We need a hand syringe for light-cure dental filling paste. We'd sell it empty to paste makers, about 1,000,000 a year. A dental assistant puts out a dab at a time over weeks, lifts it off with a spatula, closes the syringe and throws it away once it's empty. The charge is 4 g at 2 g/ml, and no more than 5% of that should be left behind. She has to be able to put out 0.05 ml and stop there. It mustn't push itself back or go on oozing when she lets go.

The paste is stiff: it takes about 20 bar to move it. She wears damp gloves, so no finger should have to press harder than 10 N. Sooner or later someone will force it against a plug of cured paste. Allow 15 N from each of two fingers, and nothing may break. Blue light and air spoil the paste, so keep both out. It should open with under 25 N but not fall open in a drawer. It gets wiped with disinfectant, never autoclaved. Full and closed, it has to fit a tray slot 150 mm long and 30 mm wide, and weigh under 15 g. Leave a plain band at least 35 mm long for a wrap-round label.

We're a plastic packaging moulder. Nothing gets machined after moulding. Filling is done under vacuum in yellow light, so whatever is put together after that has to go on with simple pushes and turns.

# The design

**What 20 bar means for a hand**

Four grams is 2.0 ml. The bore sets the length, the force and the dose together. A 5 mm bore (19.6 mm²) needs a column 102 mm long and a rod standing out as far again, which is over 200 mm against 150. A 10 mm bore is short, but 20 bar on 78.5 mm² is 157 N. I take 7.1 mm: 39.6 mm², a 50 mm stroke and 79 N. I size the drive for 90 N, to cover the piston's drag.

A thumb plunger would put all 90 N on one finger, against a limit of 10 N. A screw solves that and also meters the paste. At 1 mm pitch a turn gives 0.04 ml, so a 0.05 ml dab is a turn and a quarter.

**The screw**

The thread is a right-hand 7 x 1 trapezoid with one start. Its lead angle is atan(1 / (π × 6.5)) = 2.8°, against a friction angle of 11° at a coefficient of 0.2. The spindle therefore stays where it is left, without a ratchet.

- Thread torque: 90 N × 3.25 mm × tan(2.8° + 11.7°) = 0.076 N m.
- Friction at the rod's end: 0.2 × 90 N × 2.4 mm = 0.043 N m.
- Total: 0.12 N m. Finger and thumb press 8 to 10 mm from the axis, so the worst finger force is 0.12 / 0.016 = 7.5 N.

Forced, 15 N on each of two fingers 20 mm apart gives 0.3 N m. That is about 230 N of thrust at a friction of 0.2, and 290 N if the thread is slicker, at 0.15. I design the load path for 300 N, which leaves about 70 bar in the bore after the piston's drag.

A steel rod would weigh about 14 g alone, so the spindle is PA6-GF30, stiff and low in shrinkage, with handle and rod in one moulding. The handle is 8.5 mm thick at its ridge, too thick to mould solid, so it is cored from the back to walls of 1.5 to 2 mm.

**Closing the loop of force behind the barrel**

The paste drags the barrel forwards while the thread pushes the nut back. Three ways to join them:

- A thread inside the barrel. Its 6 mm crests would block the 7.2 mm piston, which has to go in from the rear after filling.
- A one-piece nut that snaps over a flange. With my sizes an 8.9 mm lip would have to pass a 10.3 mm flange, a stretch of 16%, which acetal won't take.
- A nut in two halves that shut sideways round the flange. Nothing is stretched, and the thread is moulded in plain two-plate tools.

I take the third. The flange overlaps the lip by 21 mm², 12 mm² of it flat between the corner radii, so 300 N is 14 to 25 MPa there. The barrel's neck, 8.8 mm outside and 7.1 mm inside, carries 14 MPa. The 30° thread form spreads the halves about half as much as a 60° form would.

The finger grip slides over the nut from the front and keeps it shut. Its 12 mm taper seat is 0.08 mm tight on the nut, and a ledge is 0.08 mm tight on the barrel's collar. A key across its back takes the torque. Latches on the nut spring out over the floors of the grip's hollow wings. They hold the grip on against the push of capping and carry none of the thrust. A hexagon on the barrel takes the torque if she holds the barrel instead of the wings.

**Barrel and outlet**

The barrel is 9.8 mm across with a 1.35 mm wall. At 70 bar its hoop stress is 22 MPa, and 23 MPa in the thinner nose. That is under 40% of acetal's yield and would be some 70% of polypropylene's, so the barrel is acetal. The bore has no draft, so the piston seals all the way.

A full-bore outlet would leave less paste behind and press more easily. But a turn would then raise a disc 7.1 mm wide and 1 mm high, and the cap's body would have to be wider than the barrel. A 4.8 mm outlet raises a strand 2.2 mm high, easier to lift off, and exposes less than half the area to light. The price is extra resistance and residue, both taken up in the check below.

**Piston and cap**

The piston is HDPE with one thin lip, 0.1 mm larger than the bore, which the paste's pressure spreads. It is loose on the spindle. Turning back half a turn takes the rod off the piston and eases the pressure, while the piston stays put and draws no air in.

The cap is LDPE, 0.04 mm tight on the nose, and bottoms on the nose's end. A ring 0.08 mm high on the nose holds it, with ramps so that it lets go again.

**Moulding a million**

Every piece of our own is injection moulded in black.

- Barrel: mould parted along the axis to form the neck, gated on a flat of the collar. A sleeve forms the nose from the ring's crest on, so no seam crosses that part of the cap's seat.
- Grip: drawn along its axis without slides, with 0.85 mm wing walls and 1° of draft.
- Spindle: parted through the wing tips, gated in the end of its pin, with one slide for the handle's hollow.
- Piston: parted at the lip's edge, gated at its point.
- Cap: straight pull, gated in the flange.

The one bought part in the syringe is a self-adhesive label, 43 x 35 mm, on a roll.

**Order of assembly**

1. Wrap the label on the bare barrel.
2. Fill from the rear under vacuum, and push the piston in while still under vacuum, since it has no vent.
3. Shut the nut halves on the barrel's end.
4. Slide the grip on from the front. Its ledge is 10.42 mm and clears the label's lap. Out of line, the grip stands about 8 mm proud, so a wrong fit shows.
5. Screw in the spindle until it touches the piston, then push on the cap.

**Check against the brief**

- Charge of 4 g: met. The chamber holds 2.07 ml, 4.1 g.
- No more than 5% left: to be tested. The handle stops on the nut with the piston's lip 0.2 mm short of the bore's end. The outlet then holds 57 mm³, the cone and the last of the bore 25 and the hollow of the lip 19, less 11 for the piston's point: 90 mm³, or 4.5% of the charge. This is why the nose is only 2.7 mm long, as 1.5 mm more would leave 0.12 ml, about 6%. A spike on the piston would push out more but choke the last doses. The short nose gives the cap less to hold on to, so its grip and seal have to be tested. The paste left behind has to be weighed too, as a stroke moulded 0.2 mm short leaves another 0.008 ml, 4.9% in all.
- A 0.05 ml dab: to be tested. A turn gives 0.04 ml, but stopping there depends on the oozing below.
- Stays put when let go: met on the angles above. Oozing when she simply lets go: open, since the locked screw keeps the pressure on. The buyer has to be asked whether half a turn back may be part of the instructions; if not, the drive needs a device that takes the pressure off. Oozing after half a turn back: to be tested.
- 10 N a finger: to be tested. The sum gives 7.5 N, but it rests on a friction of 0.2 and leaves out what the narrow outlet adds to the 20 bar, which has still to be worked out.
- Forced at 15 N a finger: to be tested. Mean stresses are low, but the corner at the root of the nut's lip will see far more than the 25 MPa on its flat. So will the corner between the barrel's neck and flange, where the load also bends the 0.85 mm wall. Both radii are only 0.15 mm: the peak stresses have to be worked out, and the radii enlarged if they are too high. The rod's end presses on the piston with 300 / 13.7 = 22 MPa, close to HDPE's yield, and may mark it; a slimmer pin and cup would spread that load.
- Light and air: to be tested. Black walls are at least 0.85 mm round the paste, and the cap adds about 1 mm over the nose.
- Opening under 25 N, and staying shut: to be tested. With 3.65 mm of nose to grip, I estimate 13 N, and about 21 N in a stiff grade. The cap grips 2.15 mm. Friction falls with the length but the ring's share doesn't, which makes 8 to 13 N, and 12 to 21 N in a stiff grade.
- Wiping: to be tested with the disinfectants in use.
- Size: met, 136 mm long and 25 mm wide against 150 and 30.
- Mass: met, 9 g plus 4 g of paste against 15 g.
- Label band: met, 43 mm against 35.
- No machining: met, as every piece is used as moulded. 1,000,000 a year: not shown until cavities and cycle times are worked out.
- Simple pushes and turns after filling: the moves are simple, the force isn't shown to be. The grip is the hardest push, at an estimated 140 N, still to be tested. If that is too much, its 0.08 mm fits must be eased.

Other weak spots: the cap and lip fits are no wider than moulding scatter, so their tools must be tuned. The barrel's collar is a short seat, only 1.4 mm in the ledge. A rear stop is missed: the spindle can be screwed right out. A collar on the rod's end would have to pass down the 7.1 mm bore, so it would bear only on the last turn of the nut's thread, and the halves would have to shut round the rod. A stop that stands 15 N a finger there, and a way for the halves to find the rod's thread, have still to be worked out. The model has no rear stop.

design.py (build123d, millimetres) builds the pieces and their assembly, and ends with product, the parts list, where each made piece names the folder of its shop programs. Its other words: bodies: what moves as one, the first standing still; joins: how the copies of a body hold; joints: a tree, each at 0 in the pose drawn; holds_by: the pair that keeps a setting, or hand, or load; loose: taken away before the rest moves; flexible: thin and springy; stops: copies that meet at the end of a range; followers: pushed along until they touch; order: each copy with the way it comes from, and how far; show: about six seconds of the product at work; stands: false if it is held, hung or bolted down; comes_out: pulls right out; prop: only held or worked on; pushed: stays until it is moved on; in_place: wound, tied or threaded where it sits; yearly: how many are made in a year; spec: the ratings, loads, sizes and flows of such a product; turn: leaves its place by turning; lead: screwed in along its way.

FILE: design.py
"""Screw syringe for 4 g of light-cure dental composite. Each piece is built along z."""
from functools import cache
from math import radians, sqrt, tan

from build123d import *


DRAFT, LEAD_IN, CORNER_R, PLAY = 1, 0.2, 0.25, 0.1
SLOPE = tan(radians(DRAFT))

# Drive: right-hand Tr7 x 1, whose steep flanks hardly spread the nut, with a moulding's play; FLAT is the width at the minor diameter
PITCH, THREAD_ANGLE, HANDLE_AT = 1, 30, 51.5
ROD_MAJOR, ROD_MINOR, ROD_FLAT = 6.85, 5.7, 0.4
NUT_MAJOR, NUT_MINOR, NUT_FLAT, SINK_ANGLE = 7.1, 6, 0.35, 120
NUT_L, NUT_D, BOSS_L = 5, 9.2, 1.5  # six full turns with the boss behind the grip, which stops the handle
TIP_D, TIP_L, ROD_CHAMFER = 3.5, 3, 0.6  # the rod's flat end pushes; its pin carries the gate, clear of the piston
STROKE, ROD_L = HANDLE_AT - BOSS_L, HANDLE_AT + NUT_L
NUT_START = PITCH + STROKE % PITCH  # behind the boss, in step with the spindle's thread

# Winged sections: hub radius, reach, tip radius, radius of the dished face, radius of the full face
GRIP_WINGS = (7.15, 12.6, 1.4, 20, 27)
HANDLE_WINGS = (4.25, 12.4, 0.8, 22, 35)
CAP_WINGS = (4.4, 5.8, 0.8, 5, 20)
FLANGE_WINGS = (5.65, 6.5, 0.8, 2, 8)

GRIP_L, GRIP_SWEEP, GRIP_WALL, MOUTH_D = 14.8, 12.6, 0.85, 12.4
GRIP_EDGE, OPENING_EDGE = 0.3, 0.15
WINDOW_R = 0.4  # the windows' inner corners are rounded for the steel
HANDLE_R, HANDLE_EDGE = 12.5, 0.5
GRIP_BACK = 2.3  # the floor of the hollow wings
HANDLE_WALL, HOLLOW_AT, HOLLOW_DRAFT, HOLLOW_R, FLOOR_R = 1.5, 3, 3, 1.3, 0.7  # the handle is cored like the wings

# Barrel: from its rear a hexagon, a flange and a neck for the nut, then a collar for the grip
BARREL_D, BARREL_L, SHOULDER_R = 9.8, 57, 1.2
HEX_AF, HEX_L, THRUST_D, NECK_AT, NECK_D, NECK_R = 8.8, 1.3, 10.3, 2.9, 8.8, 0.15
COLLAR_D, COLLAR_AT, COLLAR_END, SEAM_FLATS = 10.5, 5, 7, 10.2  # flats keep the seam and the gate off the fits
BORE, BORE_L, BORE_CHAMFER = 7.1, 56, 0.3  # 2 ml, 0.04 ml a turn
CONE_L, OUTLET_D = 0.6, 4.8  # the outlet narrows under the slim cap
NOSE_D, NOSE_L = 6.7, 2.7  # the cap's seat, short so that little paste stays in it
RING_AT, RING_H, RING_RAMP = 1.5, 0.08, 0.8  # a ring on the nose holds the cap, and its ramps let go

# Split nut: its halves shut round the barrel's flange, which takes the thrust; the grip slides over them and keeps them shut
SEAT_D, SEAT_L, SEAT_DRAFT, SEAT_TIGHT, LEDGE_L = 12, 10, 0.5, 0.08, 1.5
NUT_WALL, PEG_D, PEG_HOLE, PEG_L, PEG_X = 1, 0.95, 1.1, 1.6, 4.9
KEY_SPAN, KEY_W, KEY_L, KEY_R, KEY_DRAFT = 15.8, 3.8, 8.5, 0.5, 3  # the keyway across the grip's back
LATCH_W, LATCH_T, LATCH_GAP, CATCH, HEEL_L = 2.8, 0.8, 0.5, 0.5, 0.5
CATCH_PLAY = 0.3  # a bent latch's tip dips toward the wing's floor, and needs this room to spring out over it

# Piston: a plug with one thin lip, which the paste's pressure spreads, and a blind hole for the spindle's pin
PISTON_L, SKIRT_D, SKIRT_L, CUP_D, CUP_L, CUP_R = 7.2, 6.9, 4.6, 3.8, 5, 1.6
LIP_L, LIP_T, LIP_LAND, LIP_TIGHT = 1.3, 0.35, 0.3, 0.1
FACE_D, POINT_D = 4.6, 1.6  # its face is a low cone, like the end of the bore

# Cap: the dome's rows are (height, share of the full section)
FLANGE_T, FLANGE_EDGE = 1.25, 0.15
DOME = [(1, 1), (2.1, 0.99), (3.2, 0.98), (4.3, 0.97), (5.4, 0.96), (6.5, 0.94), (7.6, 0.9), (8.6, 0.82), (9.4, 0.68), (9.85, 0.51), (10, 0.33)]
CAP_GAP, CAP_TIGHT = 0.15, 0.04  # the soft wall stretches over the nose
CAP_DEPTH, ROOM_D, ROOF_D, ROOF_R = 8.6, 5.4, 4.2, 1

# Label
LABEL_AT, LABEL_L, LABEL_T = 15.6, 43, 0.1
LAP_AT, LAP_RISE = 110, 10  # degrees: where its outer end rides up over the inner one
LAP = 45  # degrees of overlap

AXIS_Z, HANDLE_TURN, CAP_TURN = GRIP_WINGS[0], 5, -12
EASED = 0.1  # the spindle stands a little off the piston
BARREL_AT = NUT_L + PLAY
PISTON_AT = NUT_L + EASED
CAP_AT = BARREL_AT + BARREL_L + CAP_GAP
OUTLET_AT = BARREL_AT + BARREL_L + NOSE_L


def corners(sketch, *points):
    return [sketch.vertices().sort_by_distance(point)[0] for point in points]


def winged(hub, reach, tip, dish, full, inset=0):
    """A round hub with two wings, half a turn apart; a finger presses on the dished face of each."""
    hub, reach, tip, dish, full = hub - inset, reach - inset, tip - inset, dish + inset, full - inset
    ear = Vector(reach - tip, 0)

    def tangents(r):
        x = ((hub + r) ** 2 - (tip + r) ** 2 + ear.X**2) / (2 * ear.X)
        centre = Vector(x, sqrt((hub + r) ** 2 - x**2))
        return centre * hub / (hub + r), ear + (centre - ear) * tip / (tip + r)

    (a, b), (d, c) = tangents(-full), tangents(dish)
    with BuildSketch() as section:
        with BuildLine():
            for side in (1, -1):
                RadiusArc(a * side, b * side, -full)
                ThreePointArc(b * side, (reach * side, 0), c * side)
                RadiusArc(c * side, d * side, dish)
                RadiusArc(d * side, -a * side, -hub)
        make_face()
    return section.face()


def threaded(major, minor, flat, length, lead_in=0):
    """A threaded rod from z = 0 down to -length."""
    depth = (major - minor) / 2 + 0.05
    mouth = flat / 2 + depth * tan(radians(THREAD_ANGLE / 2))
    with BuildPart() as groove:
        with BuildLine():
            Helix(PITCH, PITCH, minor / 2)
        with BuildSketch(Plane.XZ), Locations((minor / 2, 0)):
            Polygon((0, -flat / 2), (depth, -mouth), (depth, mouth), (0, flat / 2), align=None)
        sweep(is_frenet=True)
    with BuildPart() as rod:
        Cylinder(major / 2, length, align=(Align.CENTER, Align.CENTER, Align.MAX))
        if lead_in:
            chamfer(rod.edges().sort_by(Axis.Z)[0], lead_in)
        with Locations([(0, 0, -(turn + 0.25) * PITCH) for turn in range(-1, int(length / PITCH) + 3)]):
            add(groove.part, rotation=(0, 0, 90), mode=Mode.SUBTRACT)
    return rod.part


def nose_outline(d, shoulder):
    """The side of the nose with its ring, from near the shoulder to the outlet."""
    rows = [(RING_AT - RING_RAMP, 0), (RING_AT, RING_H), (RING_AT + RING_RAMP, 0), (NOSE_L, 0)]
    return [(d / 2 - z * SLOPE + rise, shoulder + z) for z, rise in rows]


def seat_r(z, tight=0):
    """The radius of the nut's taper seat, at z from the grip's back."""
    return (SEAT_D + tight) / 2 - z * tan(radians(SEAT_DRAFT))


def make_barrel():
    flange, neck, collar, tube = THRUST_D / 2, NECK_D / 2, COLLAR_D / 2, BARREL_D / 2
    with BuildPart() as barrel:
        with BuildSketch(Plane.XZ) as wall:
            Polygon((BORE / 2, HEX_L), (flange, HEX_L), (flange, NECK_AT), (neck, NECK_AT), (neck, COLLAR_AT), (collar, COLLAR_AT),
                    (collar, COLLAR_AT + LEDGE_L), (tube, COLLAR_END), (tube, BARREL_L), (NOSE_D / 2, BARREL_L),
                    *nose_outline(NOSE_D, BARREL_L), (OUTLET_D / 2, BARREL_L + NOSE_L),
                    (OUTLET_D / 2 + NOSE_L * SLOPE, BORE_L + CONE_L), (BORE / 2, BORE_L), align=None)
            fillet(corners(wall, (tube, BARREL_L)), SHOULDER_R)
            fillet(corners(wall, (NOSE_D / 2, BARREL_L)), CORNER_R)
            fillet(corners(wall, (flange, NECK_AT), (neck, NECK_AT), (neck, COLLAR_AT)), NECK_R)
            chamfer(corners(wall, (NOSE_D / 2, BARREL_L + NOSE_L)), LEAD_IN)
        revolve(axis=Axis.Z)
        with BuildSketch():
            Rectangle(SEAM_FLATS, SEAT_D)
        extrude(amount=OUTLET_AT, mode=Mode.INTERSECT)
        # The hexagon turns itself into line as the nut shuts on it
        with BuildSketch():
            RegularPolygon(HEX_AF / 2, 6, major_radius=False)
            Circle(BORE / 2, mode=Mode.SUBTRACT)
        extrude(amount=HEX_L)
        chamfer(barrel.edges().filter_by(GeomType.CIRCLE).sort_by(Axis.Z)[0], BORE_CHAMFER)
    return barrel.part


@cache
def split_nut():
    """Both halves, shut. Each comes out of a plain mould with its thread finished."""
    tube, flange, lip, web = NUT_D / 2, THRUST_D / 2, (NECK_D + PLAY) / 2, SEAT_D / 2
    cup_z, flange_z, lip_z = NUT_L - NUT_WALL, NUT_L + HEX_L, BARREL_AT + NECK_AT
    heel, heel_z, catch_z, root_z = KEY_SPAN / 2 - LEAD_IN, GRIP_BACK - HEEL_L, GRIP_BACK + CATCH_PLAY, KEY_L - NUT_WALL
    with BuildPart() as nut:
        # Boss, a plate that closes the grip's back, and a cup round the barrel's end
        with BuildSketch(Plane.XZ) as outside:
            Polygon((0, -BOSS_L), (tube, -BOSS_L), (tube, 0), *[(seat_r(z, SEAT_TIGHT), z) for z in (0, NUT_WALL)], (tube, NUT_WALL),
                    (tube, cup_z), *[(seat_r(z, SEAT_TIGHT), z) for z in (cup_z, SEAT_L)], (0, SEAT_L), align=None)
            fillet(outside.vertices().filter_by_position(Axis.X, tube - PLAY, tube + PLAY), CORNER_R)
            chamfer(corners(outside, (web, SEAT_L)), LEAD_IN)
        revolve(axis=Axis.Z)
        # The key takes the torque and closes the keyway
        with BuildSketch():
            RectangleRounded(KEY_SPAN - PLAY, KEY_W - PLAY, KEY_R)
        extrude(amount=NUT_WALL, taper=KEY_DRAFT)
        # A latch springs into each hollow wing and stands on its floor; the heel keeps it from splaying
        with BuildSketch(Plane.XZ) as latches:
            Polygon((0, NUT_WALL), (web, NUT_WALL), (web, root_z), (web + LATCH_GAP, root_z), (heel - LATCH_T, heel_z), (heel, heel_z),
                    (heel, catch_z), (heel + PLAY + CATCH, catch_z), (web + LATCH_GAP + LATCH_T, root_z),
                    (web + LATCH_T, KEY_L - PLAY), (0, KEY_L - PLAY), align=None)
            fillet(corners(latches, (web, root_z), (web + LATCH_GAP, root_z)), LEAD_IN)
            mirror(about=Plane.YZ)
        extrude(amount=LATCH_W / 2, both=True)
        # Room for the barrel's flange behind a lip, the hexagon's socket, and the countersunk thread
        with BuildSketch(Plane.XZ) as room:
            Polygon((0, flange_z), (flange, flange_z), (flange, lip_z), (lip, lip_z), (lip, SEAT_L), (0, SEAT_L), align=None)
            fillet(corners(room, (flange, lip_z), (lip, lip_z)), NECK_R)
        revolve(axis=Axis.Z, mode=Mode.SUBTRACT)
        with BuildSketch(Plane.XY.offset(NUT_L)):
            RegularPolygon((HEX_AF + PLAY) / 2, 6, major_radius=False)
        extrude(amount=HEX_L, mode=Mode.SUBTRACT)
        with Locations(Location((0, 0, -BOSS_L), (180, 0, 0)), (0, 0, NUT_L)):
            CounterSinkHole(ROD_MINOR / 2, (NUT_MAJOR + PLAY) / 2, counter_sink_angle=SINK_ANGLE)
        with Locations(Location((0, 0, -BOSS_L - NUT_START), (180, 0, 0))):
            add(threaded(NUT_MAJOR, NUT_MINOR, NUT_FLAT, NUT_START + BOSS_L + NUT_L + PITCH), mode=Mode.SUBTRACT)
    return nut.part


def nut_half(side, peg_d, mode):
    """Two pegs on the lower half stand in holes of the upper one, and line the halves up."""
    with BuildPart() as half:
        add(split_nut())
        split(bisect_by=Plane.ZX, keep=side)
        with BuildSketch(Plane.XZ), Locations((PEG_X, NUT_L / 2), (-PEG_X, NUT_L / 2)):
            Circle(peg_d / 2)
        extrude(amount=-PEG_L, mode=mode)
    return half.part


def make_upper_nut():
    return nut_half(Keep.TOP, PEG_HOLE, Mode.SUBTRACT)


def make_lower_nut():
    return nut_half(Keep.BOTTOM, PEG_D, Mode.ADD)


def wing_hollows():
    """The rooms in the grip's wings, open toward the cap."""
    hub, front = MOUTH_D / 2 + GRIP_WALL, GRIP_L + 1
    with BuildPart() as hollows:
        with BuildSketch(Plane.XY.offset(front)):
            add(winged(*GRIP_WINGS, inset=GRIP_WALL))
        extrude(amount=GRIP_BACK - front, taper=DRAFT)
        Cone(hub + front * SLOPE, hub, front, rotation=(0, 0, 90), align=(Align.CENTER, Align.CENTER, Align.MIN), mode=Mode.SUBTRACT)
        fillet(hollows.edges(Select.NEW).filter_by(Plane.XY, reverse=True), WINDOW_R)
        fillet(hollows.edges().group_by(Axis.Z)[0], CORNER_R)
    return hollows.part


def keyway():
    """The slot that leads the nut's latches into the hollow wings; it narrows, and so turns the nut into line."""
    with BuildPart() as slot:
        with BuildSketch():
            RectangleRounded(KEY_SPAN, KEY_W, KEY_R)
        extrude(amount=KEY_L, taper=KEY_DRAFT)
    return slot.part


def make_grip():
    front, floor, ledge = GRIP_L + 1, SEAT_L + LEDGE_L, (COLLAR_D - SEAT_TIGHT) / 2
    with BuildPart() as grip:
        with BuildSketch(Plane.XY.offset(front)):
            add(winged(*GRIP_WINGS))
        extrude(amount=-front, taper=DRAFT)
        with BuildSketch(Plane.XZ):
            Ellipse(GRIP_SWEEP, GRIP_L)
        extrude(amount=GRIP_SWEEP, both=True, mode=Mode.INTERSECT)
        for z in (0, GRIP_L):
            fillet(grip.faces().sort_by_distance((0, 0, z))[0].edges(), GRIP_EDGE)
        add(wing_hollows(), mode=Mode.SUBTRACT)
        fillet(grip.edges(Select.NEW), OPENING_EDGE)
        # The nut's seat, a ledge that stops the nut and grips the barrel's collar, and the wider mouth
        with BuildSketch(Plane.XZ):
            Polygon((0, 0), (seat_r(0), 0), (seat_r(SEAT_L), SEAT_L), (ledge, SEAT_L), (ledge, floor),
                    (MOUTH_D / 2 - (front - floor) * SLOPE, floor), (MOUTH_D / 2, front), (0, front), align=None)
        revolve(axis=Axis.Z, mode=Mode.SUBTRACT)
        fillet(grip.edges(Select.NEW).filter_by_position(Axis.Z, floor, front), OPENING_EDGE)
        add(keyway(), mode=Mode.SUBTRACT)
    return grip.part


def hollow_section():
    """The mouth of the room in the handle's back."""
    with BuildSketch() as mouth:
        add(winged(*HANDLE_WINGS))
        offset(amount=-HANDLE_WALL)
        fillet(mouth.vertices().sort_by_distance((0, 0))[-2:], HOLLOW_R)
    return mouth.face()


def make_spindle():
    with BuildPart() as spindle:
        with BuildSketch():
            add(winged(*HANDLE_WINGS))
        extrude(amount=HANDLE_R + 1)
        Sphere(HANDLE_R, rotation=(90, 0, -90), mode=Mode.INTERSECT)
        fillet(spindle.faces().filter_by(GeomType.CYLINDER, reverse=True).edges(), HANDLE_EDGE)
        # The hollow has a round rim and no sharp corner
        with BuildSketch(Plane.XY.offset(HANDLE_R + PLAY)):
            add(hollow_section())
        extrude(amount=HOLLOW_AT - HANDLE_R - PLAY, taper=HOLLOW_DRAFT, mode=Mode.SUBTRACT)
        fillet(spindle.edges(Select.NEW), HANDLE_EDGE)
        fillet(spindle.faces().sort_by_distance((0, 0, HOLLOW_AT))[0].edges(), FLOOR_R)
        add(threaded(ROD_MAJOR, ROD_MINOR, ROD_FLAT, ROD_L, ROD_CHAMFER))
        with BuildSketch(Plane.XY.offset(-ROD_L)):
            Circle(TIP_D / 2)
        extrude(amount=-TIP_L)
    return spindle.part


def make_piston():
    lip, skirt, edge = (BORE + LIP_TIGHT) / 2, SKIRT_D / 2, SKIRT_L + LIP_L
    with BuildPart() as piston:
        with BuildSketch(Plane.XZ) as wall:
            Polygon((CUP_D / 2, 0), (skirt - SKIRT_L * SLOPE, 0), (skirt, SKIRT_L), (lip, edge - LIP_LAND), (lip, edge),
                    (lip - LIP_T, edge), (skirt - LIP_T, SKIRT_L), (OUTLET_D / 2, SKIRT_L), (FACE_D / 2, edge), (POINT_D / 2, PISTON_L),
                    (0, PISTON_L), (0, CUP_L), (CUP_D / 2 - CUP_L * SLOPE, CUP_L), align=None)
            fillet(corners(wall, (CUP_D / 2, CUP_L)), CUP_R)
        revolve(axis=Axis.Z)
    return piston.part


def make_cap():
    seat, ledge = NOSE_D - CAP_TIGHT, NOSE_L - CAP_GAP
    with BuildPart() as cap:
        for z, share in DOME:
            with BuildSketch(Plane.XY.offset(z)):
                add(winged(*(size * share for size in CAP_WINGS)))
        loft()
        # The flange's ears are dished on the other side
        with BuildSketch():
            add(winged(*FLANGE_WINGS).mirror(Plane.XZ))
        extrude(amount=FLANGE_T, taper=DRAFT)
        fillet(cap.faces().filter_by(Plane.XY).sort_by(Axis.Z)[1].outer_wire().edges(), FLANGE_EDGE)
        # Taper seat, a ledge that shuts on the end of the nose, and room for a stub of paste
        with BuildSketch(Plane.XZ) as inside:
            Polygon((0, 0), (seat / 2 + LEAD_IN, 0), (seat / 2, LEAD_IN), *nose_outline(seat, -CAP_GAP), (ROOM_D / 2, ledge),
                    (ROOF_D / 2, CAP_DEPTH), (0, CAP_DEPTH), align=None)
            fillet(corners(inside, (ROOF_D / 2, CAP_DEPTH)), ROOF_R)
        revolve(axis=Axis.Z, mode=Mode.SUBTRACT)
    return cap.part


def make_label():
    outer = BARREL_D / 2 + LABEL_T
    with BuildPart() as label:
        with BuildSketch():
            with BuildLine():
                lap = CenterArc((0, 0), outer + LABEL_T, 0, LAP)
                Polyline(lap @ 1, (0, 0), Vector(outer, 0).rotate(Axis.Z, -LAP_RISE), lap @ 0)
            make_face()
            Circle(outer)
            Circle(BARREL_D / 2, mode=Mode.SUBTRACT)
        extrude(amount=LABEL_L)
    return label.part


def make_paste():
    end = OUTLET_AT - PISTON_AT
    with BuildPart() as paste:
        with BuildSketch(Plane.XZ):
            Polygon((OUTLET_D / 2, SKIRT_L + LIP_L), (OUTLET_D / 2, end), (0, end), (0, PISTON_L), (POINT_D / 2, PISTON_L), align=None)
        revolve(axis=Axis.Z)
        fillet(paste.edges().sort_by(Axis.Z)[-1], OUTLET_D / 4)
    return paste.part


if __name__ == "__main__":
    assembly = Compound(children=[
        Location((0, -BARREL_AT, AXIS_Z), (90, 0, 0)) * make_barrel(),  # Barrel-1
        Location((0, 0, AXIS_Z), (90, 0, 0)) * make_grip(),  # Grip-1
        Location((0, 0, AXIS_Z), (90, 0, 0)) * make_upper_nut(),  # Upper nut-1
        Location((0, 0, AXIS_Z), (90, 0, 0)) * make_lower_nut(),  # Lower nut-1
        Location((0, HANDLE_AT, AXIS_Z), (-90, 0, HANDLE_TURN)) * make_spindle(),  # Spindle-1
        Location((0, -PISTON_AT, AXIS_Z), (90, 0, 0)) * make_piston(),  # Piston-1
        Location((0, -PISTON_AT, AXIS_Z), (90, 0, 0)) * make_paste(),  # Paste-1
        Location((0, -CAP_AT, AXIS_Z), (90, 0, CAP_TURN)) * make_cap(),  # Cap-1
        Location((0, -LABEL_AT, AXIS_Z), (90, 0, LAP_AT)) * make_label(),  # Label-1
    ])

FORWARD, REARWARD, ON_AXIS = [0, -1, 0], [0, 1, 0], [0, 0, AXIS_Z]
UNSCREWED, EMPTY, CAP_OFF = -360 * (NUT_L + BOSS_L) / PITCH, 360 * STROKE / PITCH, 60
product = {
    "name": "Dental composite screw syringe",
    "yearly": 1000000,
    "stands": False,  # held in the hand
    "pieces": {
        "Barrel": {"folder": "barrel", "material": "acetal (POM)", "finish": "black plastic"},
        "Grip": {"folder": "grip", "material": "acetal (POM)", "finish": "black plastic"},
        "Upper nut": {"folder": "upper_nut", "material": "acetal (POM)", "finish": "black plastic"},
        "Lower nut": {"folder": "lower_nut", "material": "acetal (POM)", "finish": "black plastic"},
        "Spindle": {"folder": "spindle", "material": "PA6-GF30", "finish": "black plastic"},
        "Piston": {"folder": "piston", "material": "HDPE", "finish": "black plastic"},
        "Cap": {"folder": "cap", "material": "LDPE", "finish": "black plastic", "flexible": True},  # only its mouth stretches
        "Label": {"bought": "self-adhesive film label 43 x 35, on a roll", "material": "PET", "finish": "#f2f4fb plastic", "flexible": True},
        "Paste": {"bought": "light-cure composite resin paste, 4 g", "prop": True, "finish": "#e8d8b4 plastic", "grams": 4},
    },
    "bodies": {"body": ["Barrel-1", "Grip-1", "Upper nut-1", "Lower nut-1", "Label-1"], "spindle": ["Spindle-1"],
               "piston": ["Piston-1", "Paste-1"], "cap": ["Cap-1"]},
    "joins": [["Grip-1", "Upper nut-1", "snap"], ["Grip-1", "Lower nut-1", "snap"], ["Grip-1", "Barrel-1", "press"],
              ["Label-1", "Barrel-1", "glue"]],  # the label's own pressure-sensitive adhesive
    "joints": [
        # The cap clicks over the ring on the nose at any angle, and comes right off by hand
        {"name": "uncap", "type": "slide", "on": "body", "moves": "cap", "at": ON_AXIS, "axis": FORWARD, "range": [0, CAP_OFF],
         "loose": True, "holds_by": ["Cap-1", "Barrel-1"]},
        {"name": "turn", "type": "screw", "on": "body", "moves": "spindle", "at": ON_AXIS, "axis": FORWARD, "pitch": PITCH,
         "range": [UNSCREWED, EMPTY], "comes_out": True},
        # The piston is round, and only friction keeps it from turning with the spindle
        {"name": "push", "type": "slide", "on": "body", "moves": "piston", "at": ON_AXIS, "axis": FORWARD, "range": [0, STROKE],
         "holds_by": ["Piston-1", "Barrel-1"]},
    ],
    "followers": [{"joint": "push", "between": ["Piston-1", "Spindle-1"], "pushed": True}],
    "stops": [{"joint": "turn", "at": EMPTY, "between": ["Spindle-1", "Lower nut-1"]},
              {"joint": "uncap", "at": 0, "between": ["Cap-1", "Barrel-1"]}],

    "order": [
        {"put": ["Barrel-1"]},
        {"put": ["Label-1"], "in_place": "wound"},
        {"put": ["Paste-1"], "in_place": "poured"},  # pumped in under vacuum
        {"put": ["Piston-1"], "from": REARWARD, "travel": 15},
        {"put": ["Lower nut-1"], "from": [0, 0, -1], "travel": 12},
        {"put": ["Upper nut-1"], "from": [0, 0, 1], "travel": 12},
        {"put": ["Grip-1"], "from": FORWARD, "travel": 70},
        {"put": ["Spindle-1"], "from": REARWARD, "travel": 12, "lead": PITCH, "at": ON_AXIS},
        {"put": ["Cap-1"], "from": FORWARD, "travel": 12},
    ],
    "show": [{"move": {"uncap": 32}, "seconds": 1.2}, {"move": {"turn": 8 * 360}, "seconds": 4.4, "steady": True},
             {"move": {"turn": 7.5 * 360}, "seconds": 0.6}],
    "spec": {
        "size": [25, 136, 14.3],
        "grams": 9,  # without the paste
        "work": [{"drive": "turn", "by": "finger", "out": "push", "travel": STROKE, "newtons": 90}],
        # Turned hard against a blocked outlet
        "loads": [{"joint": "turn", "newton_metres": 0.3}, {"on": "Barrel-1", "newtons": 300, "way": FORWARD}, {"in": "Barrel-1", "bar": 70}],
        "flows": [{"of": "paste", "bar": 24, "in": [0, -BORE_L / 2, AXIS_Z], "out": [0, 1 - OUTLET_AT, AXIS_Z],
                   "open": {"uncap": CAP_OFF}, "bore": 4.5}],
    },
}
